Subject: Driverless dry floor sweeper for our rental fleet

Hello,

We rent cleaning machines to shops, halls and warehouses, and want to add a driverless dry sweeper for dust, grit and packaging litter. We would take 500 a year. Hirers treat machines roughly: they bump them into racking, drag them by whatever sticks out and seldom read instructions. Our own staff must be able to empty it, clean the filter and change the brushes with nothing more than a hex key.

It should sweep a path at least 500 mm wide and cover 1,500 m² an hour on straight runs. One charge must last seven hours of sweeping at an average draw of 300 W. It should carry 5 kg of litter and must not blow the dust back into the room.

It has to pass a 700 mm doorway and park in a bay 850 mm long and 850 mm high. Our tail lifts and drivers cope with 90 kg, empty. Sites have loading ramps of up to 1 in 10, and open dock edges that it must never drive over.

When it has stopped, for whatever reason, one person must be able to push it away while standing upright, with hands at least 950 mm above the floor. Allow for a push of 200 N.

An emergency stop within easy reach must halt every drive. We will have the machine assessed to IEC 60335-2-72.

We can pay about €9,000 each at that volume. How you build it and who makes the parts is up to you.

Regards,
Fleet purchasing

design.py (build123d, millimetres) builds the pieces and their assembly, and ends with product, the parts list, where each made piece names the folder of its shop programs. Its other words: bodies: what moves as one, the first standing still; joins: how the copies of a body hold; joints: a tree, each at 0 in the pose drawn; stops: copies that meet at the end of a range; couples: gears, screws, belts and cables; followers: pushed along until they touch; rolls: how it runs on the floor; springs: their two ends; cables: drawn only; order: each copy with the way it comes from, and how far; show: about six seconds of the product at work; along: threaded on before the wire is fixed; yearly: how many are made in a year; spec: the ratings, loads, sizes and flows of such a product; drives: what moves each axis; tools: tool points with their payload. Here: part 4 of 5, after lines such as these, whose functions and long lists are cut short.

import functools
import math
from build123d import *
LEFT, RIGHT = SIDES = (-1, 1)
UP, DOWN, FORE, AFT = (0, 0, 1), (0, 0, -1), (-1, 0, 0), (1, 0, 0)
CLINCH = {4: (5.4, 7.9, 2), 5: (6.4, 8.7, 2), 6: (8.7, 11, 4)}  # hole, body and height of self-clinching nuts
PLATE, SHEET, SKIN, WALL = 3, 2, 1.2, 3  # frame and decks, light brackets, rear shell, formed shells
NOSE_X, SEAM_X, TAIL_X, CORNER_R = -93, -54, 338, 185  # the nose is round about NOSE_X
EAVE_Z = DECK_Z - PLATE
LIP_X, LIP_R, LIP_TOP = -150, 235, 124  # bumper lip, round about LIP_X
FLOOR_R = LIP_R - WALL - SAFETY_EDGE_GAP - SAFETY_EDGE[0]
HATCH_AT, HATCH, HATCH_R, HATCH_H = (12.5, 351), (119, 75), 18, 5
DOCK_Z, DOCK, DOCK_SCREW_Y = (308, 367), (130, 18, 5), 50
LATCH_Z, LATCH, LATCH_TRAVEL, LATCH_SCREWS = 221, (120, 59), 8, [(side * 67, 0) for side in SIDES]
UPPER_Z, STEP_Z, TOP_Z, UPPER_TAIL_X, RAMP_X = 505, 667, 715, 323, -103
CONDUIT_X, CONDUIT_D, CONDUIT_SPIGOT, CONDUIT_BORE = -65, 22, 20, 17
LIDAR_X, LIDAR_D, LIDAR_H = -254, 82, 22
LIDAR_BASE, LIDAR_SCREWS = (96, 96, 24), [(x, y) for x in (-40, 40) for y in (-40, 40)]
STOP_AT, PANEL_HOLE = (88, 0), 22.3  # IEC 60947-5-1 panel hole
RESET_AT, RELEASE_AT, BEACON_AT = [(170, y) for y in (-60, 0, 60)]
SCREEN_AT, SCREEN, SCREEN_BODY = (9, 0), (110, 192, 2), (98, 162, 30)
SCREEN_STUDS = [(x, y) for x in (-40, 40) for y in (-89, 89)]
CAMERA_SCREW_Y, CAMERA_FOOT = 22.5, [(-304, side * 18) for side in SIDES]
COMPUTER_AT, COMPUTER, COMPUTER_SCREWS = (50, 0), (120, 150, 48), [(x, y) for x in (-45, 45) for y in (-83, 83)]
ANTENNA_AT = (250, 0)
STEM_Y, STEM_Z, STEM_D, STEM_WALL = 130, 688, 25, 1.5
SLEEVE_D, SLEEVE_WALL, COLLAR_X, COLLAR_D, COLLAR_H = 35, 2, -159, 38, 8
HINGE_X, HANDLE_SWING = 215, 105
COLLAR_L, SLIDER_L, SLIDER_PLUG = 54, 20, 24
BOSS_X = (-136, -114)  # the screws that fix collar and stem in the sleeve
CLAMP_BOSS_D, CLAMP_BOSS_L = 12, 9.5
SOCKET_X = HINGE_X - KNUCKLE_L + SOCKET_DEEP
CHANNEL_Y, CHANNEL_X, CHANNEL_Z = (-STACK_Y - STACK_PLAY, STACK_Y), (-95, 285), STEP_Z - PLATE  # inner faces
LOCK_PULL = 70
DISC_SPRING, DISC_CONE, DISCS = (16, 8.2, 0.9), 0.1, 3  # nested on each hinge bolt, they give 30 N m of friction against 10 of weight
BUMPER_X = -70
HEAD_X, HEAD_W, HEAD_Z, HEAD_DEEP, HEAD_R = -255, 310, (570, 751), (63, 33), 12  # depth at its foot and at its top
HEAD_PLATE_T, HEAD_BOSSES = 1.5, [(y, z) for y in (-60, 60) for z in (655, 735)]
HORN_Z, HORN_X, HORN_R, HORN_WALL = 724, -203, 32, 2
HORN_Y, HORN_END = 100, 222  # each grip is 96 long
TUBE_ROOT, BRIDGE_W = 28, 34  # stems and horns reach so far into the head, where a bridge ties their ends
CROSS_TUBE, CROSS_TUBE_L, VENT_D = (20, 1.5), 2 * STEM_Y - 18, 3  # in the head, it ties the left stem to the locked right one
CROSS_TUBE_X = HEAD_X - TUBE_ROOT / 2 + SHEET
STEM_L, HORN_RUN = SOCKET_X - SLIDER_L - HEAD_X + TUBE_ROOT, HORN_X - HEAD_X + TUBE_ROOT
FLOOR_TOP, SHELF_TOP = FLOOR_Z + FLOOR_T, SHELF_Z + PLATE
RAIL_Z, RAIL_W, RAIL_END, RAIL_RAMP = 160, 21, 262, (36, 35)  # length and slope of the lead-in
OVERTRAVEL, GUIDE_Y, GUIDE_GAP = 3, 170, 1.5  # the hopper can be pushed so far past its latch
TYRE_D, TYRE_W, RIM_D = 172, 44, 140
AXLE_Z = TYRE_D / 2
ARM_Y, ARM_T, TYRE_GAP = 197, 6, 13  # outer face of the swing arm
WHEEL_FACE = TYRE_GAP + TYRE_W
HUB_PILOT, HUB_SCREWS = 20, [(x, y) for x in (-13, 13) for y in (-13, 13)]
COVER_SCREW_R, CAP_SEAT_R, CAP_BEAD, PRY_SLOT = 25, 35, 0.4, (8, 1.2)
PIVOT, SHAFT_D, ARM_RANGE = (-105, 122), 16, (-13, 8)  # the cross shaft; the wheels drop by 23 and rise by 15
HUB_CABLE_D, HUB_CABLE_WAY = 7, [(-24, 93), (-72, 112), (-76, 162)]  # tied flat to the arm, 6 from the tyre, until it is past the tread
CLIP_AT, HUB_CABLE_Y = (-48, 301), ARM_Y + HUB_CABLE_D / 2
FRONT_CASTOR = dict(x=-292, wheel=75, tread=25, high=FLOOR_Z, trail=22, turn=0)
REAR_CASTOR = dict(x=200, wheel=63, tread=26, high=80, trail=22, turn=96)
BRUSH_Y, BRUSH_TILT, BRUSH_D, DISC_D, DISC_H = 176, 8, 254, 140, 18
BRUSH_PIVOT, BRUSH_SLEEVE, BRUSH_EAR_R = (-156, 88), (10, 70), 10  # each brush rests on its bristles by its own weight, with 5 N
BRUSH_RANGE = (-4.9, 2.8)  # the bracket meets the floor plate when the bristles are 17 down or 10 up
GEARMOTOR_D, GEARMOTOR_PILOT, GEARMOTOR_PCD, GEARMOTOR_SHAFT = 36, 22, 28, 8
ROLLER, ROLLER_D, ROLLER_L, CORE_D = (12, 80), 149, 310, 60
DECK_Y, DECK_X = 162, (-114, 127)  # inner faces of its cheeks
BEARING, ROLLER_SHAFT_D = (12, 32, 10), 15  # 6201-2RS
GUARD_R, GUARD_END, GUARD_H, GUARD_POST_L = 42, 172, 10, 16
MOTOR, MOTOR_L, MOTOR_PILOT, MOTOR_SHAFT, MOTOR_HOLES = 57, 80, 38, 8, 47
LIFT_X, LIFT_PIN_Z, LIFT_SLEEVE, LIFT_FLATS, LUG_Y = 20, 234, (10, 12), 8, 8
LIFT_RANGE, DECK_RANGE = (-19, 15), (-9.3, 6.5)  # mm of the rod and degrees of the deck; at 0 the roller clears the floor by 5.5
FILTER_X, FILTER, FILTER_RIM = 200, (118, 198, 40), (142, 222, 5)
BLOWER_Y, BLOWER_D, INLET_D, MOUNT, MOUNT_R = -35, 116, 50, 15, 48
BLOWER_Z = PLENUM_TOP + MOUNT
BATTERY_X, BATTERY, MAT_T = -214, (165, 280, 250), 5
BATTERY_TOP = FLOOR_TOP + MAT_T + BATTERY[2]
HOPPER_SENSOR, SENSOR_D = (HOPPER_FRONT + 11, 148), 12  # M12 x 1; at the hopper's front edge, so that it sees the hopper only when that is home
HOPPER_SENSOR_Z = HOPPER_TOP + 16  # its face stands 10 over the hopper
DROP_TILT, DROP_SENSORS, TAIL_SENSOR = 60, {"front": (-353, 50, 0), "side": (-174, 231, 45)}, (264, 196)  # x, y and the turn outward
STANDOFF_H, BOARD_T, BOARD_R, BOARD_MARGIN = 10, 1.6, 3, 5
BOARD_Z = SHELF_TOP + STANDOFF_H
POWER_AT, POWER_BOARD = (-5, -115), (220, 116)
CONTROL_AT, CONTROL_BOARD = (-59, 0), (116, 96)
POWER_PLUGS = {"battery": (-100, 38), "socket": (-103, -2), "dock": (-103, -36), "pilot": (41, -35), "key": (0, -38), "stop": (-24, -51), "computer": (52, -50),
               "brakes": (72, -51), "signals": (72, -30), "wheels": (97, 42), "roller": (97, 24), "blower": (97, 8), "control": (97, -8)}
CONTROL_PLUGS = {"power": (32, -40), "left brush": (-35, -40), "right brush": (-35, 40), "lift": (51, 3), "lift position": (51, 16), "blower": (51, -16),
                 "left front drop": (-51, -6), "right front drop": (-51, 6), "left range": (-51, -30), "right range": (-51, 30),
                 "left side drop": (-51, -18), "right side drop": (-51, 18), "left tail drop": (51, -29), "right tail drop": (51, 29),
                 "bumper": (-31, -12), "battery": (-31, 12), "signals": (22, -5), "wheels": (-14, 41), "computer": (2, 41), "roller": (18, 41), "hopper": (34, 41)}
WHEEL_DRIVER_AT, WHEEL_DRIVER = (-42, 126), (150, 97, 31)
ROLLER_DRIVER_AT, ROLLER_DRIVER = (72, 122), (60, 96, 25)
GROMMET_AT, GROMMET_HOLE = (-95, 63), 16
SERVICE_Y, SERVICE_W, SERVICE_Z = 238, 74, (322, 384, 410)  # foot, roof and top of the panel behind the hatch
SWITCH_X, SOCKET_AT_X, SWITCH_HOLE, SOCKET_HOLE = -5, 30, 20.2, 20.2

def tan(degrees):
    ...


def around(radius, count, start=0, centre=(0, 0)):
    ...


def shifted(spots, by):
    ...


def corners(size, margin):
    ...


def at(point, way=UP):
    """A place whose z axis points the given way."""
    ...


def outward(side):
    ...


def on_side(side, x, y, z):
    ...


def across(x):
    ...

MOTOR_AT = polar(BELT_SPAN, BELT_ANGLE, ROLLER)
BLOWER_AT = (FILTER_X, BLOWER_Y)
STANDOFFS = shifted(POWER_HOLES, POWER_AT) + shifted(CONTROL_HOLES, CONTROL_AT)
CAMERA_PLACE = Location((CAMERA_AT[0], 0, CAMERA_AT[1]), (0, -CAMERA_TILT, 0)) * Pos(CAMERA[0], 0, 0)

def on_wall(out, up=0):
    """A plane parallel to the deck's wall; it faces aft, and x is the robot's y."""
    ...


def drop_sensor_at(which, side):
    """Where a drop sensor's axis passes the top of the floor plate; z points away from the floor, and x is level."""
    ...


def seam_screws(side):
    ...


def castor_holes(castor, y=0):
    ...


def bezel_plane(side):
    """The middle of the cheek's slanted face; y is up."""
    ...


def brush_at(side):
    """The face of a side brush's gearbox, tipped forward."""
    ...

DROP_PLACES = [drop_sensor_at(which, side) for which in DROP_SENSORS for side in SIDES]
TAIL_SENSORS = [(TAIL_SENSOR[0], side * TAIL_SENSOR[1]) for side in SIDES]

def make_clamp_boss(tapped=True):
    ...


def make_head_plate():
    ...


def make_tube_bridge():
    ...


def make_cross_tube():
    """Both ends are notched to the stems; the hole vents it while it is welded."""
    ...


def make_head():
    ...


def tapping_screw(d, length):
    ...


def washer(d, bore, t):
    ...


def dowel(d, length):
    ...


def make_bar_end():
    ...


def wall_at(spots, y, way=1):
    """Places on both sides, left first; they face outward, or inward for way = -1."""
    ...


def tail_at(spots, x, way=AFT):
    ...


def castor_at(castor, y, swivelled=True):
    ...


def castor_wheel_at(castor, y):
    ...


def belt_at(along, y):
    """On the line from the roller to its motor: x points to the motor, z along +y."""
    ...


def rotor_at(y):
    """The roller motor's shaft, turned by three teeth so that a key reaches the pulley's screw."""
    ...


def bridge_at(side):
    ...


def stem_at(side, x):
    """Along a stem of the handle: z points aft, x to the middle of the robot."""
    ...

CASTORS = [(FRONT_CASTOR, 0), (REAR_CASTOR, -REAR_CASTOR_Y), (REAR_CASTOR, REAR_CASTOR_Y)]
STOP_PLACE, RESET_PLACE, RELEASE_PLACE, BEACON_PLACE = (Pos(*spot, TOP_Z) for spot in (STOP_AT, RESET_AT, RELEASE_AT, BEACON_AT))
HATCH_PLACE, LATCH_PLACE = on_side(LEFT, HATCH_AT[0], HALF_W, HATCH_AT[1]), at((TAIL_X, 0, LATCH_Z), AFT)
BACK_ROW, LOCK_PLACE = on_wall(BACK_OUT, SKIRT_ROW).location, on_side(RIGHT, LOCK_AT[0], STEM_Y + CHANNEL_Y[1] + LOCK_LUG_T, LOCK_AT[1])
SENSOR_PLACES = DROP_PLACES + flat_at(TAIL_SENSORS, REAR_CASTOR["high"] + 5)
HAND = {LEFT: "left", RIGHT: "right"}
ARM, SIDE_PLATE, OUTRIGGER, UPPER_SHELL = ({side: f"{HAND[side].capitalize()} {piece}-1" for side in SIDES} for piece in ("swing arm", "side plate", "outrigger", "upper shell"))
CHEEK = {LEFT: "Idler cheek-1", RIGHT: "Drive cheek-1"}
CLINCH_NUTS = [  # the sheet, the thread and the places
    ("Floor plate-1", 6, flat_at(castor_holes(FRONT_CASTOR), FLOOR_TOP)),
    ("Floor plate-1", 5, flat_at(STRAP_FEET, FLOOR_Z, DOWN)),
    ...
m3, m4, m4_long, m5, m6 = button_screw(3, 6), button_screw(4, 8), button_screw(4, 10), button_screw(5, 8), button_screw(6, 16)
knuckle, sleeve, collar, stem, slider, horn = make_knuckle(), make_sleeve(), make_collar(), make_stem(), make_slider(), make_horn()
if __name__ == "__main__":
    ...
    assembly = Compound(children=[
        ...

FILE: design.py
        *[Pos(BUMPER_X, side * STEM_Y, CHANNEL_Z) * washer(14, 4, STEM_Z - SLEEVE_D / 2 - CHANNEL_Z) for side in SIDES],  # Handle bumper
        *[stem_at(side, COLLAR_X + COLLAR_H) * sleeve for side in SIDES],  # Sleeve
        *[stem_at(side, COLLAR_X) * collar for side in SIDES],  # Collar
        *[stem_at(side, x) * at((SLEEVE_D / 2 - SLEEVE_WALL, 0, 0), AFT) * make_clamp_boss() for side in SIDES for x in BOSS_X],  # Clamp boss
        *[stem_at(side, x) * at((SLEEVE_D / 2 - SLEEVE_WALL + CLAMP_BOSS_L, 0, 0), AFT) * m6 for side in SIDES for x in BOSS_X],  # Collar screw
        *[stem_at(side, HEAD_X - TUBE_ROOT) * stem for side in SIDES],  # Stem
        *[stem_at(side, SOCKET_X - SLIDER_L) * slider for side in SIDES],  # Slider
        *[stem_at(side, SOCKET_X - SLIDER_L - SLIDER_PLUG / 2) * at((0, 0, 0), AFT) * dowel(4, STEM_D - 1) for side in SIDES],  # Slider pin
        across(HEAD_X).location * make_head_plate(),  # Head plate-1
        *[bridge_at(side) * make_tube_bridge() for side in SIDES],  # Tube bridge
        on_side(RIGHT, CROSS_TUBE_X, -CROSS_TUBE_L / 2, STEM_Z) * make_cross_tube(),  # Cross tube-1
        Plane((HEAD_X, 0, HEAD_Z[0]), x_dir=outward(LEFT), z_dir=FORE).location * make_head(),  # Head-1
        *[p * tapping_screw(4.8, 13) for p in tail_at(HEAD_BOSSES, HEAD_X + HEAD_PLATE_T)],  # Head screw
        *[Location((HEAD_X - TUBE_ROOT, side * HORN_Y, HORN_Z), (90 - 90 * side, 0, 0)) * horn for side in SIDES],  # Horn
        *[p * make_bar_end() for p in wall_at([(HORN_X, HORN_Z)], HORN_END)],  # Bar end
    ])


# ---------------------------------------------------------------- product

def copies(piece, count=1, first=1):
    return [f"{piece}-{n}" for n in range(first, first + count)]


def one(*pieces):
    return [f"{piece}-1" for piece in pieces]


def of(side, *pieces, count=1):
    """The copies of these pieces on one side."""
    return [name for piece in pieces for name in copies(piece, count, 1 + count * (side > 0))]


def both(*pieces, count=1):
    return [name for side in SIDES for name in of(side, *pieces, count=count)]


def made(material, finish, *pieces, **more):
    return {piece: {"folder": piece.lower().replace(" ", "_"), "material": material, "finish": finish, **more} for piece in pieces}


def standard(name, *pieces, **more):
    return {piece: {"bought": name, **more} for piece in pieces}


def unit(name, parts, **more):
    """A bought unit; parts gives each piece's material, finish, grams and threads."""
    return {piece: {"bought": name, "material": p[0], "finish": p[1], "grams": p[2], **({"threads": p[3]} if p[3:] else {}), **more} for piece, p in parts.items()}


def thread(d, start, end, male=False, pitch=None):
    return {"male": male, "d": d, "pitch": pitch or {3: 0.5, 4: 0.7, 5: 0.8, 6: 1}[d], "from": list(start), "to": list(end)}


def threads(d, spots, z0, z1, male=False, pitch=None):
    return [thread(d, (x, y, z0), (x, y, z1), male, pitch) for x, y in spots]


def panel_unit(name, piece, nut_piece, d, finish, grams, **head):
    return unit(name, {piece: ("PA6", finish, grams, threads(d, ORIGIN, -13, 0, True, 1.5)), nut_piece: ("PA6", "grey plastic", 4, threads(d, ORIGIN, 0, 5, False, 1.5)),
                       **{f"{piece} head": ("PA6", colour, 10) for colour in head.values()}})


def hinge(name, on, moves, point, axis, **more):
    return {"name": name, "type": "hinge", "on": on, "moves": moves, "at": list(point), "axis": list(axis), **more}


def slide(name, on, moves, point, axis, end, start=0, **more):
    return {"name": name, "type": "slide", "on": on, "moves": moves, "at": list(point), "axis": list(axis), "range": [start, end], **more}


def put(names, way=None, travel=40):
    return {"put": names, **({"from": list(way), "travel": travel} if way else {})}


def lead_in(names, *path):
    return {"put": names, "path": [list(move) for move in path]}


def group(name, *steps):
    return {"group": name, "steps": list(steps)}


def pairs(a, b, how):
    return [[p, q, how] for p, q in zip(a, b * len(a) if len(b) == 1 else b)]


def axis_of(place):
    return tuple(Plane(place).z_dir)


def nut_rows():
    """Each row of clinch nuts: its sheet, its copies and the way they come from."""
    count = dict.fromkeys(CLINCH, 0)
    for sheet, d, places in CLINCH_NUTS:
        yield sheet, copies(f"Clinch nut M{d}", len(places), count[d] + 1), axis_of(places[0])
        count[d] += len(places)


def with_nuts(*sheets):
    return [*sheets, *[name for sheet, names, _ in nut_rows() if sheet in sheets for name in names]]


def clinch(sheet):
    return [put([sheet]), *[put(names, way, 10) for name, names, way in nut_rows() if name == sheet]]


def put_clinched(sheet, way, travel=40):
    return [group(f"{sheet} with nuts", *clinch(sheet)), put([f"@{sheet} with nuts"], way, travel)]


ORIGIN, Y_AXIS = [(0, 0)], outward(RIGHT)
BUTTONS = ["Stop button", "Reset button", "Release button"]
CASTOR_NAMES = [("front castor", "Front castor", 1), ("left castor", "Rear castor", 1), ("right castor", "Rear castor", 2)]
WHITE, BLACK = "#f2f2f4 plastic", "#2e2c30 plastic"
WHITE_PAINT, BLACK_PAINT = "#f2f2f4 paint", "#1c1b1d paint"

PIECES = {
    **made("mild steel S235", BLACK_PAINT, "Floor plate", "Bulkhead", "Left side plate", "Right side plate", "Shelf", "Left outrigger", "Right outrigger", "Rail",
           "Castor pad", "Frame boss", "Left swing arm", "Right swing arm", "Arm boss", "Spring tower", "Brush bracket", "Pivot tube", "Lift lug", "Stop pin", "Battery stop",
           "Sensor bracket", "Brush lug", "Hopper guide"),
    **made("steel DC01", BLACK_PAINT, "Drive cheek", "Idler cheek", "Roller hood", "Cross strip", "Side strip", "Service panel"),
    **made("steel DC01", "zinc steel", "Battery strap", "Camera bracket"),
    **made("steel DC01", WHITE_PAINT, "Rear shell"),
    **made("aluminium 5052-H32", WHITE_PAINT, "Top deck", "Recess liner", "Channel", "Lock lug", "Upper plate", "Drawer face", "Drawer bracket"),
    **made("aluminium 5052-H32", BLACK_PAINT, "Deck wall"),
    **made("aluminium 5052-H32", "#9a9a9e paint", "Middle deck"),
    **made("aluminium 6061-T6", "aluminium", "Post", "Pillar", "Conduit", "Brush hub", "Bearing housing", "Knuckle"),
    **made("aluminium 6063-T6", WHITE_PAINT, "Sleeve", "Clamp boss"),
    **made("hardened shaft steel", "steel", "Cross shaft"),
    **made("stainless steel 303", "stainless steel", "Roller shaft"),
    **made("stainless steel 304", "chrome", "Stem"),
    **made("stainless steel 304", "stainless steel", "Horn", "Tube bridge", "Cross tube", "Stop sleeve"),
    **made("stainless steel 304", "#3a383c paint", "Head plate"),
    **made("spring steel", "blackened steel", "Spring"),
    **made("ABS", WHITE, "Front shell", "Left upper shell", "Right upper shell", "Shell rib", "Shell block", "Nose block", "Hatch", "Head"),
    **made("PA12", WHITE, "Camera bezel"),
    **made("ABS", BLACK, "Bezel", "Grille", "Wheel cover", "Wheel cap", "Brush disc", "Filter hood", "Belt guard"),
    **made("HDPE", "#161416 plastic", "Hopper"),
    **made("PVC", "grey plastic", "Duct"),
    **made("acetal (POM)", "#19cdb9 plastic", "Collar"),
    **made("acetal (POM)", BLACK, "Slider", "Spring spigot"),
    **made("rubber NBR", "black rubber", "Front skirt", "Rear skirt", "Side skirt", "Battery mat"),
    **made("foam", "dark grey foam", "Mouth gasket", "Filter gasket", "Inlet seal", "Duct seal"),
    **made("FR4", "green", "Power board", "Control board"),

    **unit("hub servo motor 172 mm, 24 V 200 W, 7 N m, with 4096-count encoder and spring brake, IP65", {
        "Hub stator": ("steel", "steel", 1500, threads(6, HUB_SCREWS, 0, 9)), "Hub bearing": ("steel", "steel", 40), "Tyre": ("rubber", "#302e32 rubber", 400),
        "Hub rotor": ("aluminium", BLACK_PAINT, 1100, threads(4, around(COVER_SCREW_R, 3, 90), WHEEL_FACE, WHEEL_FACE - 11))}),
    **unit("swivel castor 104 high, wheel 75 x 25 polyurethane, offset 22, 75 kg", {
        "Front castor plate": ("zinc steel", "zinc steel", 150), "Front castor fork": ("zinc steel", "zinc steel", 190), "Front castor wheel": ("polyurethane", BLACK, 95)}),
    **unit("swivel castor 80 high, wheel 63 x 26 polyurethane, offset 22, 60 kg", {
        "Rear castor plate": ("zinc steel", "zinc steel", 150), "Rear castor fork": ("zinc steel", "zinc steel", 130), "Rear castor wheel": ("polyurethane", BLACK, 75)}),
    **unit("brushed motor with planetary gearbox 51:1, 36 mm, 24 V 25 W, 110 rpm, 1.5 N m, cross-drilled shaft", {
        "Gearmotor": ("steel and zinc", "dark grey paint", 397, threads(3, around(GEARMOTOR_PCD / 2, 4, 45), 0, -7)), "Gearmotor shaft": ("steel C45", "steel", 11)}),
    **unit("side brush 254 mm, nylon bristles in a PP block", {"Side bristles": ("PA6", "#00cdb8 plastic", 210)}),
    **unit("half shell of a roller brush 150 x 310, nylon bristles in three V rows on a PP core", {"Roller brush": ("PA6", "#262426 plastic", 475)}),
    **unit("brushless motor 57 mm, 24 V 125 W, 3000 rpm, 0.4 N m, with Hall sensors", {
        "Roller motor": ("steel", BLACK_PAINT, 950, threads(4, corners((MOTOR_HOLES, MOTOR_HOLES), 0), 0, -10)), "Roller motor shaft": ("steel C45", "steel", 15)}),
    **unit("timing pulley HTD 5M, 42 teeth, 9 mm belt, bore 12", {"Roller pulley": ("aluminium", "aluminium", 110, [thread(4, (BEARING[0] / 2, 0, 0), (30, 0, 0))])}),
    **unit("timing pulley HTD 5M, 14 teeth, 9 mm belt, bore 8", {"Motor pulley": ("steel", "steel", 28, [thread(4, (MOTOR_SHAFT / 2, 0, 0), (9, 0, 0))])}),
    **unit("timing belt round-tooth 5 mm, 9 wide, endless, 420 long, 84 teeth", {"Belt": ("rubber", "black rubber", 13)}, flexible=True),
    **unit("electric linear actuator 24 V 12 W, 300 N, 10 mm/s, stroke 40, self-locking, with end switches and 10k potentiometer", {
        "Lift actuator": ("aluminium", "aluminium", 330), "Lift rod": ("stainless steel", "stainless steel", 60)}),
    **unit("brushless blower motor 24 V 120 W, 12000 rpm, with its driver, impeller and scroll", {
        "Blower": ("PA6-GF30", BLACK, 620, threads(4, around(MOUNT_R, 3, 90), 0, -5, True)), "Impeller": ("aluminium", "aluminium", 60)}),
    **unit("pleated polyester panel filter 142 x 222 x 45, in a snap-in frame", {"Filter": ("polyester", "#e8e2cc plastic", 190)}),
    **unit("rubber buffer mount 15 x 15 M4, two tapped holes", {"Rubber mount": ("rubber", "black rubber", 7, threads(4, ORIGIN, 0, 6) + threads(4, ORIGIN, MOUNT, MOUNT - 6))}),
    **unit("flanged plain bush 16 x 18 x 12, flange 24, plastic", {piece: ("PA6", "grey plastic", 1.2) for piece in ("Inner bush", "Outer bush", "Deck bush")}),
    **unit("polyurethane bush 12 x 18 x 9, 95 Shore A", {"Bump stop": ("polyurethane", BLACK, 1.5)}),
    **unit("self-adhesive rubber bumper 14 x 6.5", {"Handle bumper": ("rubber", "black rubber", 1)}),
    **unit("rubber grommet 12 x 16 x 3", {"Grommet": ("rubber", "black rubber", 1.5)}),
    **unit("rubber edging strip for 3 mm sheet, cut to length", {piece: ("rubber", "black rubber", g) for piece, g in (("Bulkhead edging", 19), ("Side edging", 9), ("Service edging", 4))}),
    **unit("self-adhesive clip for 7 mm cable", {"Cable clip": ("PA6", BLACK, 1.5)}),
    **unit("end cap for 25 mm tube", {"Bar end": ("TPE", BLACK, 8)}),
    **unit("flush slam latch with finger pull and spring", {"Latch": ("PA6", BLACK, 90, threads(4, LATCH_SCREWS, -SKIN, -SKIN - 5)), "Latch bolt": ("PA6", BLACK, 6)}),
    **unit("lithium iron phosphate battery 25.6 V 100 Ah, with protection board, charge gauge on CAN, thermistors and 60 A fuse", {"Battery": ("steel", "#2a3a58 paint", 21000)}),
    **unit("two-axis hub servo driver 24 V, 2 x 15 A, 30 A peak, CAN, with safe torque off, brake outputs and a 24 V brake release input", {"Wheel driver": ("aluminium", BLACK_PAINT, 430)}),
    **unit("brushless motor driver 24 V 10 A, CAN, which reports speed and current", {"Roller driver": ("aluminium", BLACK_PAINT, 180)}),
    **unit("fanless navigation computer 9 to 36 V 25 W, with IMU, CAN and 4G modem", {"Computer": ("aluminium", "dark grey paint", 850)}),
    **unit("4G and Wi-Fi puck antenna, self-adhesive", {"Antenna": ("ABS", BLACK, 35)}),
    **unit("lidar 360 degrees, 30 m, 10 to 30 V 3 W, Ethernet", {"Lidar": ("PC", "#0e0c0e plastic", 230, threads(3, LIDAR_SCREWS, 0, -8))}),
    **unit("stereo depth camera 90 x 25 x 25, 87 x 58 degrees, dust-tight, USB 5 V 2 W", {"Camera": ("aluminium", BLACK_PAINT, 75, [thread(3, (0, s * CAMERA_SCREW_Y, 0), (-6, s * CAMERA_SCREW_Y, 0)) for s in SIDES])}),
    **unit("time-of-flight range sensor 5 V 0.5 W", {"Side sensor": ("PC", "#1a1016 plastic", 10)}),
    **unit("time-of-flight drop sensor M12, 20 to 400 mm, 5 ms, 24 V", {"Drop sensor": ("brass", "chrome", 25, threads(SENSOR_D, ORIGIN, -6, 36, True, 1))}),
    **unit("diffuse photoelectric sensor M12 with background suppression, range 1 to 25 mm, NPN, 24 V", {"Hopper sensor": ("brass", "chrome", 25, threads(SENSOR_D, ORIGIN, -6, 36, True, 1))}),
    **unit("safety edge 6 x 12, self-adhesive switching strip with 8k2 end resistor, cut to 335", {"Safety edge": ("rubber", "black rubber", 40)}),
    **unit("touch screen 7 inch with loudspeaker, panel mount, USB-C 5 V 5 W", {"Screen": ("PC", "#0e0c0e plastic", 330, threads(4, SCREEN_STUDS, 0, -9, True))}),
    **unit("insulated dock charging contact 130 x 18, 30 V 25 A", {"Dock contact": ("PBT and brass", "#4a4446 plastic", 40, threads(4, [(s * DOCK_SCREW_Y, 0) for s in SIDES], 0, -7, True))}),
    **panel_unit("emergency stop button 22 mm with low flat head, twist release, 2 NC, 24 V 3 A", "Stop button", "Stop button nut", 22, BLACK, 42, head="#d23c3c plastic"),
    **panel_unit("flush push button 22 mm, 2 NO, 24 V 3 A", "Reset button", "Reset button nut", 22, BLACK, 30, head=BLACK),
    **panel_unit("flush latching push button 22 mm, 1 NO and 1 NC, 24 V 3 A", "Release button", "Release button nut", 22, BLACK, 30, head=BLACK),
    **panel_unit("flashing buzzer 22 mm, amber, 24 V 0.5 W, 80 dB", "Beacon", "Beacon nut", 22, "#e8a020 plastic", 20),
    **panel_unit("key switch 20 mm, 30 V 10 A", "Main switch", "Switch nut", 20, "chrome", 35),
    **panel_unit("charging socket 20 mm, 2 poles and a pilot pin, 30 V 25 A", "Charge socket", "Socket nut", 20, "chrome", 30),
    **unit("hexagon standoff M3 x 10, male and female", {"Standoff": ("brass", "brass", 2, threads(3, ORIGIN, 0, -6, True) + threads(3, ORIGIN, STANDOFF_H, STANDOFF_H - 7))}),
    **unit("hexagon standoff M4 x 16, male and female", {"Guard post": ("steel", "zinc steel", 5, threads(4, ORIGIN, 0, -8, True) + threads(4, ORIGIN, GUARD_POST_L, GUARD_POST_L - 9))}),
    **unit("flat knurled thumb screw DIN 653 M5 x 10", {"Wall screw": ("stainless steel", "stainless steel", 11, threads(5, ORIGIN, 0, -10, True))}),
    **unit("detent pin 8 x 60 with ring and lanyard, stainless, 30 kN double shear", {"Lock pin": ("stainless steel", "stainless steel", 32)}),
    **unit("steel spacer 10 x 6.2 x 70", {"Brush sleeve": ("steel", "zinc steel", 27)}),
    **unit("R-clip 3.2 mm, DIN 11024", {"Hub clip": ("spring steel", "blackened steel", 9)}, flexible=True),
    **unit("steel spacer 10 x 6.2 x 12", {"Lift sleeve": ("steel", "zinc steel", 4.5)}),
    **unit("steel spacer 20 x 8.4 x 6", {"Thrust ring": ("steel", "zinc steel", 12)}),
    **unit("large washer M8, 24 x 2", {"Shaft washer": ("steel", "zinc steel", 6)}),
    **unit("large washer M4, 12 x 1", {"Drawer washer": ("steel", "zinc steel", 0.8)}),
    **unit("penny washer M3, 12 x 1", {"Bezel washer": ("steel", "zinc steel", 0.8)}),
    **unit("nylon friction washer M8, 35 x 2", {"Friction washer": ("PA6", "white plastic", 2)}),
    **unit("disc spring DIN 2093 A, 16 x 8.2 x 0.9, 1010 N", {"Disc spring": ("spring steel", "blackened steel", 1)}),
    **unit("spring pin 4 x 24", {"Slider pin": ("spring steel", "blackened steel", 1.5)}),
    **unit("sealed ball bearing 6201-2RS, 12 x 32 x 10", {"Bearing outer ring": ("steel", "steel", 24), "Bearing inner ring": ("steel", "steel", 13)}),
    **standard("MAGNET 10x3", "Hatch magnet"),
    **{f"Clinch nut M{d}": {"bought": f"CLINCH M{d}", "finish": "steel"} for d in CLINCH},
    **standard("STUD M4x12", "Upper stud"),
    **standard("STUD M6x12", "Pillar stud"),
    # The machine screws and plain nuts below have a dry locking patch, which their names leave out
    **standard("ISO7380 M3x6", "Board screw", "Camera screw"),
    **standard("ISO7380 M3x8", "Gearmotor screw"),
    **standard("ISO7380 M4x6", "Latch screw", finish="blackened steel"),
    **standard("ISO7380 M4x8", "Side screw", "Tail screw", "Housing screw", "Guard screw", "Mount screw", "Service screw", finish="blackened steel"),
    **standard("ISO7380 M4x10", "Seam screw", "Skirt screw", finish="blackened steel"),
    **standard("ISO7380 M4x10", "Brush screw", "Actuator screw", "Hood screw", "Driver screw", "Drawer screw"),
    **standard("ISO7380 M4x12", "Grille screw"),
    **standard("ISO7380 M4x20", "Cover screw"),
    **standard("ISO7380 M5x8", "Strap foot screw", "Strap ear screw"),
    **standard("ISO7380 M5x16", "Spigot screw"),
    **standard("ISO7380 M6x10", "Castor screw"),
    **standard("ISO7380 M6x12", "Pillar screw"),
    **standard("ISO7380 M6x16", "Step screw", "Collar screw"),
    **standard("ISO7380 M8x16", "Shaft screw"),
    **standard("ISO4762 M5x16", "Roller screw"),
    **standard("ISO4762 M6x12", "Hub screw", "Post screw", "Tower screw"),
    **standard("ISO4762 M6x40", "Lift pin"),
    **standard("ISO4762 M6x90", "Brush bolt"),
    **standard("ISO4762 M8x70", "Handle bolt"),
    **standard("ISO10642 M3x8", "Lidar screw"),
    **standard("ISO10642 M4x10", "Deck screw"),
    **standard("ISO4026 M4x5", "Motor pulley screw"),
    **standard("ISO4026 M4x20", "Roller pulley screw"),
    **standard("ISO4026 M5x5", "Shaft set screw"),
    **standard("ISO4032 M4", "Dock nut", "Grille nut", "Computer nut", "Camera foot nut", "Screen nut"),
    **standard("ISO4035 M12x1", "Sensor nut"),
    **standard("ISO7040 M6", "Lift nut", "Brush nut"),
    **standard("ISO7040 M8", "Handle nut"),
    **standard("TAPPING 2.9x8", "Bezel screw"),
    **standard("TAPPING 4.2x16", "Rib screw", "Rim screw"),
    **standard("TAPPING 4.2x16", "Corner screw", finish="blackened steel"),
    **standard("TAPPING 4.8x13", "Head screw"),
    **standard("WOOD 4x16", "Top screw"),
}

BODIES = {
    "frame": one("Floor plate"),
    "roller deck": with_nuts(*CHEEK.values(), "Roller hood-1", "Deck wall-1") + one("Pivot tube", "Roller motor", "Belt", "Belt guard", "Mouth gasket", "Front skirt", "Rear skirt")
    + both("Lift lug", "Deck bush", "Bearing housing", "Bearing outer ring", "Cross strip", "Side skirt", "Side strip", "Wall screw")
    + copies("Housing screw", 6) + copies("Guard post", 4) + copies("Guard screw", 4) + copies("Skirt screw", 16),
    "roller": one("Roller shaft", "Roller pulley", "Roller pulley screw") + both("Roller brush", "Bearing inner ring") + copies("Roller screw", 4),
    "roller rotor": one("Roller motor shaft", "Motor pulley", "Motor pulley screw"),
    "lift rod": one("Lift rod", "Lift pin", "Lift nut") + both("Lift sleeve"),
    "impeller": one("Impeller"),
    "hopper": one("Hopper", "Filter", "Drawer face", "Latch") + with_nuts("Drawer bracket-1") + copies("Drawer washer", 4) + copies("Drawer screw", 4) + both("Latch screw"),
    "latch bolt": one("Latch bolt"),
    "hatch": one("Hatch") + both("Hatch magnet"),
    "handle": one("Head plate", "Head", "Cross tube") + both("Knuckle", "Sleeve", "Collar", "Stem", "Slider", "Slider pin", "Horn", "Tube bridge", "Bar end")
    + copies("Clamp boss", 4) + copies("Collar screw", 4) + copies("Head screw", 4),
    "stop head": one("Stop button head"),
    "reset head": one("Reset button head"),
    "release head": one("Release button head"),
    "lock pin": one("Lock pin"),
    **{f"{HAND[s]} arm": [ARM[s], *of(s, "Arm boss", "Inner bush", "Outer bush", "Hub stator"), *of(s, "Hub bearing", count=2), *of(s, "Hub screw", count=4),
                         *of(s, "Spring spigot", count=2)[:1], *of(s, "Spigot screw", count=2)[:1]] for s in SIDES},
    **{f"{HAND[s]} wheel": of(s, "Hub rotor", "Tyre", "Wheel cover", "Wheel cap") + of(s, "Cover screw", count=3) for s in SIDES},
    **{f"{HAND[s]} brush arm": of(s, "Brush bracket", "Gearmotor") + of(s, "Gearmotor screw", count=4) for s in SIDES},
    **{f"{HAND[s]} brush": of(s, "Gearmotor shaft", "Brush hub", "Hub clip", "Brush disc", "Side bristles") + of(s, "Brush screw", count=3) for s in SIDES},
    **{f"{name} {part}": [f"{piece} {part}-{n}"] for name, piece, n in CASTOR_NAMES for part in ("fork", "wheel")},
}

JOINS = [
    # MIG stitch welds on frame, swing arms and roller deck; TIG on top deck and handle; spot welds on the drawer
    *pairs(one("Floor plate", "Shelf", "Left side plate", "Right side plate"), one("Bulkhead"), "weld"),
    *[join for s in SIDES for join in pairs(["Shelf-1", OUTRIGGER[s], *of(s, "Rail", "Castor pad", "Frame boss", "Stop pin")], [SIDE_PLATE[s]], "weld")],
    *pairs(both("Battery stop") + copies("Sensor bracket", 4) + copies("Brush lug", 4), one("Floor plate"), "weld"),
    *pairs(both("Battery stop"), one("Bulkhead"), "weld"),
    *pairs(both("Hopper guide"), one("Shelf"), "weld"),
    *pairs(both("Arm boss"), list(ARM.values()), "weld"),
    *[join for cheek in ("Drive cheek", "Idler cheek") for join in pairs(one("Roller hood", "Pivot tube"), one(cheek), "weld")],
    *pairs(both("Lift lug"), one("Roller hood"), "weld"),
    *pairs(both("Channel", "Lock lug") + one("Recess liner"), one("Top deck"), "weld"),
    *pairs(both("Stem"), one("Cross tube"), "weld"),
    *pairs(both("Stem", "Horn"), one("Head plate"), "weld"),
    *[join for s in SIDES for join in pairs(of(s, "Stem", "Horn"), of(s, "Tube bridge"), "weld") + pairs(of(s, "Clamp boss", count=2), of(s, "Sleeve"), "weld")],
    ["Drawer bracket-1", "Drawer face-1", "weld"],
    *[join for sheet, names, _ in nut_rows() for join in pairs(names, [sheet], "press")],
    *pairs(copies("Upper stud", 6) + both("Pillar stud"), one("Upper plate"), "press"),
    *pairs(both("Inner bush") + both("Outer bush"), both("Arm boss") * 2, "press"),
    *pairs(both("Deck bush"), one("Pivot tube"), "press"),
    *pairs(both("Bearing outer ring"), both("Bearing housing"), "press"),
    *pairs(both("Bearing inner ring"), one("Roller shaft"), "press"),
    *pairs(both("Slider pin"), both("Stem"), "press"),
    *pairs(both("Bar end"), both("Horn"), "press"),
    *pairs(both("Hub clip"), both("Brush hub"), "clamp"),
    *pairs(both("Wheel cap"), both("Wheel cover"), "snap"),
    *pairs(one("Grommet", "Bulkhead edging", "Service edging") + both("Side edging"), ["Shelf-1", "Bulkhead-1", SIDE_PLATE[LEFT], *SIDE_PLATE.values()], "snap"),
    ["Filter-1", "Hopper-1", "snap"],
    # Solvent cement on ABS and PVC, epoxy on metal; gaskets, mat, cable clips, bumpers, safety edge and antenna are self-adhesive
    ["Duct-1", "Blower-1", "glue"],  # but polyurethane adhesive here, on the primed PA6 outlet
    [*UPPER_SHELL.values(), "glue"],
    *pairs(both("Bump stop", "Cable clip"), [name for s in SIDES for name in (*of(s, "Stop pin"), SIDE_PLATE[s])], "glue"),
    *pairs(both("Sleeve"), both("Knuckle"), "glue"),
    *[join for s in SIDES for join in pairs(of(s, "Shell rib", count=2) + of(s, "Shell block", "Nose block"), [UPPER_SHELL[s]], "glue")],
    *pairs(one("Camera bezel", "Safety edge"), one("Camera", "Floor plate"), "glue"),
    *pairs(both("Side sensor"), both("Bezel"), "glue"),
    *pairs(both("Hatch magnet"), one("Hatch"), "glue"),
    *pairs(both("Handle bumper"), both("Channel"), "glue"),
    *pairs(one("Mouth gasket", "Filter gasket", "Battery mat", "Antenna", "Inlet seal", "Duct seal"), one("Deck wall", "Shelf", "Floor plate", "Upper plate", "Filter hood", "Rear shell"), "glue"),
]

JOINTS = [
    *[hinge(f"{HAND[s]} suspension", "frame", f"{HAND[s]} arm", (PIVOT[0], s * ARM_Y, PIVOT[1]), outward(LEFT), range=list(ARM_RANGE)) for s in SIDES],
    *[hinge(f"{HAND[s]} wheel", f"{HAND[s]} arm", f"{HAND[s]} wheel", (0, s * (ARM_Y + TYRE_GAP + TYRE_W / 2), AXLE_Z), outward(LEFT)) for s in SIDES],
    *[hinge(f"{HAND[s]} brush float", "frame", f"{HAND[s]} brush arm", (BRUSH_PIVOT[0], s * BRUSH_Y, BRUSH_PIVOT[1]), Y_AXIS, range=list(BRUSH_RANGE), holds_by="load") for s in SIDES],  # the floor carries it
    *[hinge(f"{HAND[s]} brush", f"{HAND[s]} brush arm", f"{HAND[s]} brush", brush_at(s).position, [s * v for v in axis_of(brush_at(s))]) for s in SIDES],
    *[hinge(f"{name} swivel", "frame", f"{name} fork", castor_at(*c).position, UP) for (name, *_), c in zip(CASTOR_NAMES, CASTORS)],
    *[hinge(f"{name} wheel", f"{name} fork", f"{name} wheel", castor_wheel_at(*c).position, axis_of(castor_wheel_at(*c))) for (name, *_), c in zip(CASTOR_NAMES, CASTORS)],
    hinge("deck float", "frame", "roller deck", (PIVOT[0], 0, PIVOT[1]), outward(LEFT), range=list(DECK_RANGE)),
    slide("roller lift", "frame", "lift rod", (LIFT_X, 0, SHELF_TOP), UP, *LIFT_RANGE[::-1]),
    hinge("roller", "roller deck", "roller", (ROLLER[0], 0, ROLLER[1]), Y_AXIS),
    hinge("roller rotor", "roller deck", "roller rotor", (MOTOR_AT[0], DECK_Y, MOTOR_AT[1]), Y_AXIS),
    hinge("blower", "frame", "impeller", (*BLOWER_AT, BLOWER_Z + 60), DOWN),  # clockwise from above, as its scroll winds
    slide("latch", "hopper", "latch bolt", (TAIL_X, 0, LATCH_Z), DOWN, LATCH_TRAVEL, holds_by="hand"),  # the latch's own spring throws the bolt
    slide("hopper", "frame", "hopper", (FILTER_X, 0, RAIL_Z), AFT, 240, -OVERTRAVEL, comes_out=True, after={"latch": LATCH_TRAVEL}, holds_by=["Latch bolt-1", "Rear shell-1"]),
    slide("hatch", "frame", "hatch", HATCH_PLACE.position, outward(LEFT), 30, loose=True, holds_by=["Hatch magnet-1", "Rear shell-1"]),
    slide("handle lock", "frame", "lock pin", LOCK_PLACE.position, Y_AXIS, LOCK_PULL, comes_out=True, holds_by=["Lock pin-1", "Lock lug-1"]),
    hinge("handle", "frame", "handle", (HINGE_X, 0, STEM_Z), Y_AXIS, range=[0, HANDLE_SWING], after={"handle lock": LOCK_PULL}, holds_by=["Friction washer-1", "Knuckle-1"]),
    slide("stop button", "frame", "stop head", STOP_PLACE.position, DOWN, 4, holds_by=["Stop button head-1", "Stop button-1"]),
    slide("reset button", "frame", "reset head", RESET_PLACE.position, DOWN, 4, holds_by="hand"),  # its own spring returns it
    slide("brake release", "frame", "release head", RELEASE_PLACE.position, DOWN, 4, holds_by=["Release button head-1", "Release button-1"]),
]

STOPS = [
    *[{"joint": f"{HAND[s]} suspension", "at": end, "between": [ARM[s], *of(s, "Bump stop")]} for s in SIDES for end in ARM_RANGE],
    *[{"joint": f"{HAND[s]} brush float", "at": end, "between": [*of(s, "Brush bracket"), "Floor plate-1"]} for s in SIDES for end in BRUSH_RANGE],
    {"joint": "hopper", "at": -OVERTRAVEL, "between": ["Hopper-1", "Rail-1"]},
    {"joint": "handle lock", "at": 0, "between": ["Lock pin-1", "Lock lug-2"]},
    {"joint": "handle", "at": 0, "between": ["Sleeve-1", "Handle bumper-1"]},
    {"joint": "handle", "at": HANDLE_SWING, "between": ["Knuckle-1", "Stop sleeve-1"]},
]

DRIVES = [
    # The wheels' brakes are spring-applied; the release button opens them straight from the battery, also with the key off or the stop pressed
    *[{"joint": f"{HAND[s]} wheel", "by": of(s, "Hub stator", "Hub rotor"), "rated": 7, "peak": 18, "speed": 666, "brake": True} for s in SIDES],
    *[{"joint": f"{HAND[s]} brush", "by": of(s, "Gearmotor", "Gearmotor shaft"), "rated": 1.5, "peak": 2.7, "speed": 660, "brake": False} for s in SIDES],
    {"joint": "roller", "by": one("Roller motor", "Roller motor shaft"), "rated": 1.15, "peak": 1.6, "speed": 5400, "brake": False},
    {"joint": "roller lift", "by": one("Lift actuator", "Lift rod"), "rated": 300, "peak": 400, "speed": 10, "brake": True},
    {"joint": "blower", "by": one("Blower", "Impeller"), "rated": 0.08, "peak": 0.15, "speed": 72000, "brake": False},
]


def arm_steps(s):
    out, inward = outward(s), outward(-s)
    return [
        group(f"{HAND[s]} arm", put([ARM[s]]), put(of(s, "Arm boss"), out), put(of(s, "Inner bush"), inward, 15), put(of(s, "Outer bush"), out, 15),
              put(of(s, "Spring spigot", count=2)[:1], UP, 15), put(of(s, "Spigot screw", count=2)[:1], UP, 20),
              put(of(s, "Hub stator", "Hub rotor", "Tyre") + of(s, "Hub bearing", count=2), out, 70), put(of(s, "Hub screw", count=4), inward, 20)),
        put(of(s, "Bump stop"), out, 45), put(of(s, "Cable clip"), out, 30),
        lead_in([f"@{HAND[s]} arm"], (0, s * 45, 0), (0, 0, -200)), put(of(s, "Shaft washer"), out, 50), put(of(s, "Shaft screw"), out, 60), lead_in(of(s, "Spring"), (0, 0, 16), (0, s * 60, 0)),
        group(f"{HAND[s]} tower", *clinch(*of(s, "Spring tower")), put(of(s, "Spring spigot", count=2)[1:], DOWN, 110), put(of(s, "Spigot screw", count=2)[1:], DOWN, 110)),
        lead_in([f"@{HAND[s]} tower"], (0, 0, 40), (0, s * 80, 0)), put(of(s, "Tower screw", count=3), inward, 20),
    ]


def brush_steps(s):
    top = axis_of(brush_at(s))
    under = [-v for v in top]
    return [
        group(f"{HAND[s]} brush drive", put(of(s, "Brush bracket")), put(of(s, "Gearmotor", "Gearmotor shaft"), top), put(of(s, "Gearmotor screw", count=4), under, 25),
              put(of(s, "Brush sleeve"), outward(s), 80)),
        put([f"@{HAND[s]} brush drive"], under, 160), put(of(s, "Brush bolt"), outward(s), 100), lead_in(of(s, "Brush nut"), (0, -s * 20, 0), (0, 0, -100)),
    ]


def finish_steps(s):
    out, under = outward(s), [-v for v in axis_of(brush_at(s))]
    return [
        put(of(s, "Side screw", count=4), out, 20), put(of(s, "Seam screw", count=4), tuple(seam_screws(s)[0].z_dir), 20), put(of(s, "Wheel cover"), out), put(of(s, "Cover screw", count=3), out), put(of(s, "Wheel cap"), out),
        group(f"{HAND[s]} brush", put(of(s, "Brush hub")), put(of(s, "Brush disc"), under), put(of(s, "Side bristles"), under), put(of(s, "Brush screw", count=3), under)),
        put([f"@{HAND[s]} brush"], under, 30), put(of(s, "Hub clip"), Y_AXIS, 45),
    ]


def bezel_steps(s):
    out = tuple(bezel_plane(s).z_dir)
    inside = [-v for v in out]
    return [put(of(s, "Bezel"), out), put(of(s, "Bezel washer", count=2), inside, 15), put(of(s, "Bezel screw", count=2), inside, 15), put(of(s, "Side sensor"), inside, 15)]


TO_MOTOR, FROM_MOTOR = (tuple(Plane(belt_at(0, 0)).x_dir * way) for way in (1, -1))
FROM_LEFT, FROM_RIGHT, OFF_WALL = outward(LEFT), outward(RIGHT), tuple(on_wall(0).z_dir)
OFF_CAMERA = tuple(-Plane(CAMERA_PLACE).x_dir)

ORDER = [
    *clinch("Bulkhead-1"), *put_clinched("Floor plate-1", FORE), put(both("Battery stop"), FORE), put(copies("Sensor bracket", 4), UP), put(copies("Brush lug", 4), DOWN),
    *put_clinched("Shelf-1", AFT), put(both("Hopper guide"), DOWN),
    *[step for s in SIDES for step in (
        group(f"{HAND[s]} side", *clinch(SIDE_PLATE[s]), put(of(s, "Frame boss", "Stop pin", "Rail"), outward(-s)), *put_clinched(*of(s, "Castor pad"), DOWN),
              *put_clinched(OUTRIGGER[s], outward(s))),
        put([f"@{HAND[s]} side"], outward(s), 60))],
    *[put([f"{piece} {part}-{n}" for part in ("plate", "fork", "wheel")], DOWN) for _, piece, n in CASTOR_NAMES], put(copies("Castor screw", 8, 5), DOWN, 110),
    *[lead_in([name], (0, 0, -20), (0, y, 0), (0, 0, -90)) for name, (_, y) in zip(copies("Castor screw", 4), castor_holes(FRONT_CASTOR))],
    put(one("Filter gasket"), DOWN, 270), put(one("Grommet"), UP, 200),
    put(one("Bulkhead edging"), FORE), put(one("Service edging"), FROM_LEFT, 80), *[put(of(s, "Side edging"), outward(-s), 20) for s in SIDES],
    group("roller deck",
          *clinch("Roller hood-1"), put(both("Lift lug"), UP), *[step for s in SIDES for step in put_clinched(CHEEK[s], outward(s))],
          put(one("Pivot tube"), FROM_LEFT, 340), *[put(of(s, "Deck bush"), outward(s), 15) for s in SIDES],
          group("roller", put(one("Roller shaft")),
                *[step for s in SIDES for step in (put(of(s, "Bearing inner ring", "Bearing outer ring"), outward(s)), put(of(s, "Bearing housing"), outward(s)))],
                *[step for s, way in zip(SIDES, (TO_MOTOR, FROM_MOTOR)) for step in (put(of(s, "Roller brush"), way), put(of(s, "Roller screw", count=2), way, 90))]),
          put(["@roller"], DOWN, 140), *[put(of(s, "Housing screw", count=3), outward(s), 25) for s in SIDES],
          put(one("Roller motor", "Roller motor shaft"), FROM_LEFT, 30), put(copies("Guard post", 4), FROM_RIGHT, 30),
          put(one("Roller pulley"), FROM_RIGHT), put(one("Roller pulley screw"), TO_MOTOR), put(one("Motor pulley"), FROM_RIGHT),
          put(one("Motor pulley screw"), tuple(Plane(rotor_at(0)).x_dir)),
          {"put": one("Belt"), "in_place": "wound"},  # endless: it is slipped over the flanges while the motor is slid in
          put(one("Front skirt"), DOWN), put(["Cross strip-1"], DOWN), put(copies("Skirt screw", 4, 9), FORE, 60),
          *[step for s in SIDES for step in (put(of(s, "Side skirt"), outward(s)), put(of(s, "Side strip"), outward(s)), put(of(s, "Skirt screw", count=4), outward(s)))],
          group("deck wall", *clinch("Deck wall-1"), put(one("Rear skirt", "Mouth gasket"), OFF_WALL), put(["Cross strip-2"], OFF_WALL), put(copies("Skirt screw", 4, 13), OFF_WALL)),
          lead_in(["@deck wall"], on_wall(0).y_dir * 12, on_wall(0).z_dir * 60), put(both("Wall screw"), OFF_WALL)),
    lead_in(["@roller deck"], (0, 0, -40), (8, 0, 0), (0, 0, -220)), put(one("Cross shaft"), FROM_LEFT, 480), put(both("Shaft set screw"), DOWN, 120),
    put(one("Belt guard"), FROM_MOTOR, 260), put(copies("Guard screw", 4), FROM_RIGHT, 30),
    put(one("Lift actuator", "Lift rod"), UP, 260), put(copies("Actuator screw", 4), UP, 200),
    *[put(of(s, "Lift sleeve"), outward(s), 200) for s in SIDES], put(one("Lift pin"), FROM_LEFT, 220), put(one("Lift nut"), FROM_RIGHT, 200),
    *arm_steps(LEFT), *arm_steps(RIGHT), *brush_steps(LEFT), *brush_steps(RIGHT),
    group("blower", put(one("Blower", "Impeller")), put(one("Duct"), AFT), put(copies("Rubber mount", 3), DOWN)),
    group("air path", put(one("Filter hood")), put(one("Inlet seal"), UP), put(["@blower"], UP), put(copies("Mount screw", 3), DOWN, 110)),
    put(["@air path"], UP, 200), put(copies("Hood screw", 8), UP, 200),
    put(copies("Standoff", len(STANDOFFS)), UP, 200), put(one("Power board", "Control board"), UP, 200), put(copies("Board screw", len(STANDOFFS)), UP, 200),
    put(one("Wheel driver", "Roller driver"), UP, 200), put(copies("Driver screw", 8), UP, 200),
    *[step for n, place in enumerate(SENSOR_PLACES, 1) for step in (put([f"Drop sensor-{n}"], tuple(-Plane(place).z_dir), 90),
                                                                    lead_in([f"Sensor nut-{n}"], *((Plane(place).z_dir * 24, (0, 0, 40)) if place in DROP_PLACES else ((0, 0, 50), (60, 0, 0)))))],
    put(one("Hopper sensor"), UP, 200), put(["Sensor nut-7"], UP, 200),
    put(one("Battery mat"), UP, 20), lead_in(one("Battery"), (0, 0, 30), (-260, 0, 0)), put(both("Battery strap"), FORE, 200), put(both("Strap foot screw"), UP, 360),
    put(both("Strap ear screw"), FORE, 240), put(one("Safety edge"), UP, 20),
    group("service", put(one("Service panel")), put(one("Main switch", "Charge socket"), FROM_LEFT), put(one("Switch nut", "Socket nut"), FROM_RIGHT)),
    put(["@service"], FROM_LEFT, 80), put(both("Service screw"), FROM_LEFT, 80),
    group("hopper", put(one("Drawer face")), *put_clinched("Drawer bracket-1", FORE), put(one("Latch", "Latch bolt"), FORE), put(both("Latch screw"), AFT),
          put(one("Hopper"), FORE), put(copies("Drawer washer", 4), FORE, 200), put(copies("Drawer screw", 4), FORE, 200), put(one("Filter"), UP, 60)),
    put(["@hopper"], AFT, 240),
    group("front shell", put(one("Front shell")), *bezel_steps(LEFT), *bezel_steps(RIGHT)), put(["@front shell"], FORE, 340),
    group("rear shell", put(one("Rear shell")), put(one("Grille") + both("Dock contact"), AFT), put(both("Grille screw"), AFT), put(both("Grille nut"), FORE, 15),
          put(copies("Dock nut", 4), FORE, 15), put(one("Duct seal"), FORE)),
    put(["@rear shell"], AFT, 400), put(both("Tail screw"), AFT), *finish_steps(LEFT), *finish_steps(RIGHT),
    group("middle deck", put(one("Middle deck")), put(one("Lidar"), DOWN), put(copies("Lidar screw", 4), UP), put(copies("Post", 4) + one("Conduit"), UP), put(copies("Post screw", 4), DOWN)),
    put(["@middle deck"], UP, 60), put(copies("Deck screw", 8), UP, 60),
    group("upper module",
          put(one("Upper plate")), put(copies("Upper stud", 6) + both("Pillar stud"), DOWN), put(copies("Pillar", 4) + one("Computer", "Antenna", "Camera bracket"), UP),
          put(both("Pillar screw"), DOWN), put(copies("Computer nut", 4) + both("Camera foot nut"), UP, 170), put(one("Camera"), OFF_CAMERA),
          put(both("Camera screw"), [-v for v in OFF_CAMERA], 15), put(one("Camera bezel"), OFF_CAMERA),
          *[step for s in SIDES for step in (group(f"{HAND[s]} upper shell", put([UPPER_SHELL[s]]), put(of(s, "Shell rib", count=2) + of(s, "Shell block", "Nose block"), outward(-s))),
                                             put([f"@{HAND[s]} upper shell"], outward(s), 270))], put(copies("Rib screw", 4), DOWN)),
    put(["@upper module"], UP), put(copies("Post screw", 4, 5), UP, 220),
    group("top deck", put(one("Top deck")), put(both("Channel") + one("Recess liner"), DOWN, 60), put(both("Lock lug", "Handle bumper"), UP, 60),
          *[put(one(button, f"{button} head"), UP, 60) for button in BUTTONS], put(one("Beacon", "Screen"), UP, 60),
          put(one(*[f"{piece} nut" for piece in (*BUTTONS, "Beacon")]) + copies("Screen nut", 4), DOWN, 60),
          group("handle", put(one("Cross tube")), put(both("Stem"), AFT), put(one("Head plate"), AFT, STEM_L), put(both("Horn"), AFT),
                put(both("Tube bridge"), FORE), put(one("Head"), FORE), put(copies("Head screw", 4), AFT),
                put(both("Collar"), AFT, 400), put(both("Slider"), AFT), *[put(of(s, piece), outward(s)) for s in SIDES for piece in ("Slider pin", "Bar end")],
                *[step for s in SIDES for step in (group(f"{HAND[s]} sleeve", put(of(s, "Sleeve")), put(of(s, "Clamp boss", count=2), outward(-s))), put([f"@{HAND[s]} sleeve"], AFT, 400))],
                *[put(of(s, "Collar screw", count=2), outward(-s)) for s in SIDES], put(both("Knuckle"), AFT)),
          put(["@handle"], UP, 160), put(copies("Friction washer", 4), UP, 60), put(both("Thrust ring", "Stop sleeve"), FROM_LEFT, 55), put(copies("Handle bolt", 4), FROM_RIGHT, 75),
          *[put([disc], FROM_LEFT, 20) for disc in copies("Disc spring", 2 * DISCS)], put(copies("Handle nut", 4), FROM_LEFT, 20), put(one("Lock pin"), FROM_RIGHT, LOCK_PULL)),
    put(["@top deck"], UP, 170), put(both("Top screw", "Corner screw", "Step screw") + copies("Rim screw", 4) + copies("Pillar screw", 2, 3), UP, 110),
    group("hatch", put(one("Hatch")), put(both("Hatch magnet"), FROM_RIGHT, 10)), put(["@hatch"], FROM_LEFT, 20),
]


def cable(d, *way, finish="black rubber"):
    """From corner to corner, with bends of a little over three diameters; a corner is (x, y, z) or (x, y, z, body)."""
    points, bodies = [Vector(*p[:3]) for p in way], [p[3] if len(p) > 3 else "frame" for p in way]
    legs = [(b - a).normalized() for a, b in zip(points, points[1:])]
    through = [(bodies[0], points[0], legs[0])]
    for body, point, before, after in zip(bodies[1:], points[1:], legs, legs[1:]):
        back = max(3.4 * d * tan(before.get_angle(after) / 2), d)
        through += [(body, point - before * back, before), (body, point + after * back, after)]
    through.append((bodies[-1], points[-1], legs[-1]))
    return {"d": d, "finish": finish, "through": [[body, [round(v, 1) for v in p], [round(v, 3) for v in u]] for body, p, u in through]}


def riser(spot, foot, height):
    return [(*spot, foot), (*spot, height)]


def from_power(name, height, pole=(0, 0)):
    return riser(shifted(shifted([POWER_PLUGS[name]], POWER_AT), pole)[0], BOARD_Z + BOARD_T, height)


def from_control(name, height):
    return riser(shifted([CONTROL_PLUGS[name]], CONTROL_AT)[0], BOARD_Z + BOARD_T, height)


def on_driver(centre, size, end, y, height):
    """Down to a terminal at one end of a driver's top."""
    return riser((centre[0] + end * (size[0] / 2 - 7), centre[1] + y), SHELF_TOP + size[2], height)[::-1]


def up_conduit(k, foot, height):
    return riser(around(4.7, 4, 45, (CONDUIT_X, 0))[k], foot, height)


def into_computer(y, z):
    return [(COMPUTER_AT[0] - COMPUTER[0] / 2 - run, y, z) for run in (22, 0)]


def hub_cable(side, y, height):
    """From the stator along its arm, then in a slack loop to the clip on the frame."""
    lane, x = side * HUB_CABLE_Y, CLIP_AT[0]
    return cable(HUB_CABLE_D, *[(u, lane, z, f"{HAND[side]} arm") for u, z in HUB_CABLE_WAY], (-76, lane, 215), (-26, lane, 240), (x, lane, 275), (x, lane, height),
                 (x, WHEEL_DRIVER_AT[1] + y, height), *on_driver(WHEEL_DRIVER_AT, WHEEL_DRIVER, -1, y, height))


def from_sensor(place, height):
    """Out of a barrel sensor's gland, and up."""
    gland, bend = (tuple(Plane(place).from_local_coords((0, 0, z))) for z in (44, 54))
    return [gland, bend, (*bend[:2], height)]


def side_cables(side):
    """Side brush, range sensor and two drop sensors through the bulkhead's upper window, and the drop sensor at the tail."""
    hand, motor, sensor, tail = HAND[side], Plane(brush_at(side)), bezel_plane(side), TAIL_SENSORS[side > 0]
    return [
        cable(5, *[(*motor.from_local_coords((12, 0, z)), f"{hand} brush arm") for z in (102, 130)], (-240, side * 190, 290), (-180, side * 148, 412), (-80, side * 145, 412),
              (-80, side * 55, 390), *from_control(f"{hand} brush", 345)[::-1]),
        cable(3.5, *[tuple(sensor.from_local_coords((0, up, -18))) for up in (15, 80)], (-215, side * 205, 300), (-180, side * 157, 422), (-116, side * 157, 422),
              *from_control(f"{hand} range", 422)[::-1]),
        *[cable(4, *from_sensor(drop_sensor_at(which, side), height), *from_control(f"{hand} {which} drop", height)[::-1]) for which, height in zip(DROP_SENSORS, (420, 429))],
        cable(4, *riser(tail, REAR_CASTOR["high"] + 49, 378), (tail[0], side * 140, 378), (80, side * 140, 378), *from_control(f"{hand} tail drop", 378)[::-1]),
    ]


# Battery, 25.6 V, 60 A at most: two leads of 6 mm2 to the power board and its 40 A fuse; its gauge reports charge and current by CAN.
# Logic rail, 25.6 V (29.2 at the end of a charge), 5 A fuse, through the key switch: computer (1.3 A, with the lidar on its Ethernet lead, camera and screen on USB, and the beacon on an output),
#   control board (0.5 A, which makes 5 V for the range sensors and 3.3 V), drop and hopper sensors, and the relays' coils.
# Motor rail, 25.6 V, through two 40 A relays in series: wheel driver (30 A slow fuse, 4 mm2), roller driver (10 A), blower (10 A), control board's bridges (5 A).
# Hub motors: phases, encoder and brake in one cable each, to the two-axis driver, which takes CAN from the control board.
# Roller motor: phases and Hall sensors to its driver, which reports its current by CAN. Blower: speed and tacho lines from the control board.
# Side brushes and lift actuator: one 2 A bridge each on the control board, which reads each brush's current at a shunt and stops it at a jam.
#   Lift potentiometer, safety edge, range, drop and hopper sensors: one input each.
# Stop button: each NC contact holds one of the motor relays, and the second also the wheel driver's safe torque off; either cuts every drive, and the spring brakes close.
#   The reset button pulls both channels in. The motor rail then charges through 15 ohms before the controller closes the second relay; it reads the rail
#   between and behind the relays, and won't start if one has stuck. It opens that relay at a touch of the safety edge.
# Brake release: 5 A fuse ahead of key and relays, through the release button to the wheel driver's release input; the button's NC contact opens the stop loop.
# Charging, 25 A fuse: socket and dock contacts are dead behind a relay each. The charger's pilot pin closes the socket's and opens the stop loop;
#   the controller closes the dock's when it reads a charger's voltage on the contacts.
# Each cable ends in a keyed plug and is tied to the frame on its way; plugs and ties aren't drawn
CABLES = [
    *[cable(7, *riser((BATTERY_X + 20, side * 40), BATTERY_TOP + 12, 405), *from_power("battery", 405, (3.6 * side, 0))[::-1], finish=finish) for side, finish in zip(SIDES, ("black rubber", "red rubber"))],
    cable(3.5, *riser((BATTERY_X + 50, CONTROL_PLUGS["battery"][1]), BATTERY_TOP, 398), *from_control("battery", 398)[::-1]),
    cable(3.5, (LIP_X - FLOOR_R + 4, 0, FLOOR_TOP + 4), *riser((-335, 0), FLOOR_TOP + 4, 398), *from_control("bumper", 398)[::-1]),
    cable(4, (SWITCH_X, 28 - SERVICE_Y, HATCH_AT[1]), *from_power("key", HATCH_AT[1])[::-1]),
    cable(7, (SOCKET_AT_X, 22 - SERVICE_Y, HATCH_AT[1]), (SOCKET_AT_X, -125, HATCH_AT[1]), *from_power("socket", HATCH_AT[1])[::-1]),
    cable(3, (SOCKET_AT_X + 6, 22 - SERVICE_Y, HATCH_AT[1]), *from_power("pilot", HATCH_AT[1])[::-1]),
    *[cable(5, (TAIL_X - 9, 0, z), (300, 0, z), (300, -150, run), (240, -174, run), (-70, -174, run), *from_power("dock", run, (0, 3.6 * pole))[::-1], finish=finish)
      for z, run, pole, finish in zip(DOCK_Z, (312, 322), SIDES, ("red rubber", "black rubber"))],
    cable(8, *from_power("wheels", 328), (85, 40, 328), *on_driver(WHEEL_DRIVER_AT, WHEEL_DRIVER, 1, -16, 334)),
    cable(4, *from_power("brakes", 368), (80, 60, 368), *on_driver(WHEEL_DRIVER_AT, WHEEL_DRIVER, 1, 30, 368)),
    cable(6, *from_power("roller", 345), (100, -40, 345), *on_driver(ROLLER_DRIVER_AT, ROLLER_DRIVER, 1, -22, 345)),
    cable(5, *from_power("blower", 420), (100, BLOWER_Y - 7, 420), (FILTER_X - BLOWER_D / 2, BLOWER_Y - 7, 420)),
    cable(6, *from_power("control", 315), *from_control("power", 315)[::-1]),
    cable(4, *from_power("signals", 325), *from_control("signals", 325)[::-1]),
    hub_cable(LEFT, 2, 372),
    hub_cable(RIGHT, 24, 345),
    cable(7, *on_driver(ROLLER_DRIVER_AT, ROLLER_DRIVER, -1, 26, 345)[::-1], *riser(GROMMET_AT, 345, 236),
          *[(MOTOR_AT[0], y, MOTOR_AT[1], "roller deck") for y in (10, DECK_Y - MOTOR_L)]),
    *side_cables(LEFT),
    *side_cables(RIGHT),
    *[cable(d, *from_control(name, 398), *riser((LIFT_X + 30, y), SHELF_TOP + 90, 398)[::-1]) for name, d, y in (("lift", 4, 3), ("lift position", 3, 9))],
    cable(3.5, *from_control("blower", 434), (100, BLOWER_Y + 7, 434), (FILTER_X - BLOWER_D / 2, BLOWER_Y + 7, 434)),
    cable(3.5, *from_control("roller", 312), *on_driver(ROLLER_DRIVER_AT, ROLLER_DRIVER, -1, -27, 312)),
    cable(4, *from_control("wheels", 322), *on_driver(WHEEL_DRIVER_AT, WHEEL_DRIVER, -1, -24, 322)),
    cable(4, *from_control("hopper", 358), *riser(HOPPER_SENSOR, HOPPER_SENSOR_Z + 44, 358)[::-1]),
    cable(4, *from_control("computer", 428), *up_conduit(0, 428, 530), *into_computer(12, 530)),
    cable(5, *riser((LIDAR_X + 30, -8), EAVE_Z - LIDAR_BASE[2], 412), *up_conduit(1, 412, 545), *into_computer(36, 545), finish="blue rubber"),
    cable(6, *from_power("stop", 428), *up_conduit(2, 428, 620), *riser((STOP_AT[0] - 4, STOP_AT[1]), TOP_Z - 46, 620)[::-1]),
    cable(5, *from_power("computer", 428), *up_conduit(3, 428, 530), *into_computer(-28, 530)),
    cable(5, *riser((STOP_AT[0] + 4, STOP_AT[1]), TOP_Z - 46, 645), *riser((RESET_AT[0], RESET_AT[1] - 4), TOP_Z - 40, 645)[::-1]),
    cable(4, *riser((RESET_AT[0], RESET_AT[1] + 4), TOP_Z - 40, 655), *riser(RELEASE_AT, TOP_Z - 40, 655)[::-1]),
    cable(3, *riser(BEACON_AT, TOP_Z - 44, 540), (COMPUTER_AT[0] + COMPUTER[0] / 2, BEACON_AT[1], 540)),
    cable(4, *riser((COMPUTER_AT[0] - COMPUTER[0] / 2 + 7, 40), TOP_Z - SCREEN_BODY[2], UPPER_Z + PLATE + COMPUTER[2])),
    cable(4, *[tuple(Plane(CAMERA_PLACE).from_local_coords((run, 37, -4))) for run in (0, 20)], *into_computer(60, 530)),
    cable(3, (ANTENNA_AT[0] - 23, 0, 515), (COMPUTER_AT[0] + COMPUTER[0] / 2, 0, 515)),
]


def driving(way, swept=0):
    """The joints after so many mm, the last of them swept; the castors have swung round to trail."""
    castors = {name: castor for (name, *_), (castor, _) in zip(CASTOR_NAMES, CASTORS)}
    return {"roll": way, "left brush": 2 * swept, "right brush": 2 * swept, "roller": 4 * swept, "blower": 6 * swept,
            **{f"{name} swivel": 180 - c["turn"] for name, c in castors.items()}, **{f"{name} wheel": round(math.degrees(2 * way / c["wheel"])) for name, c in castors.items()}}
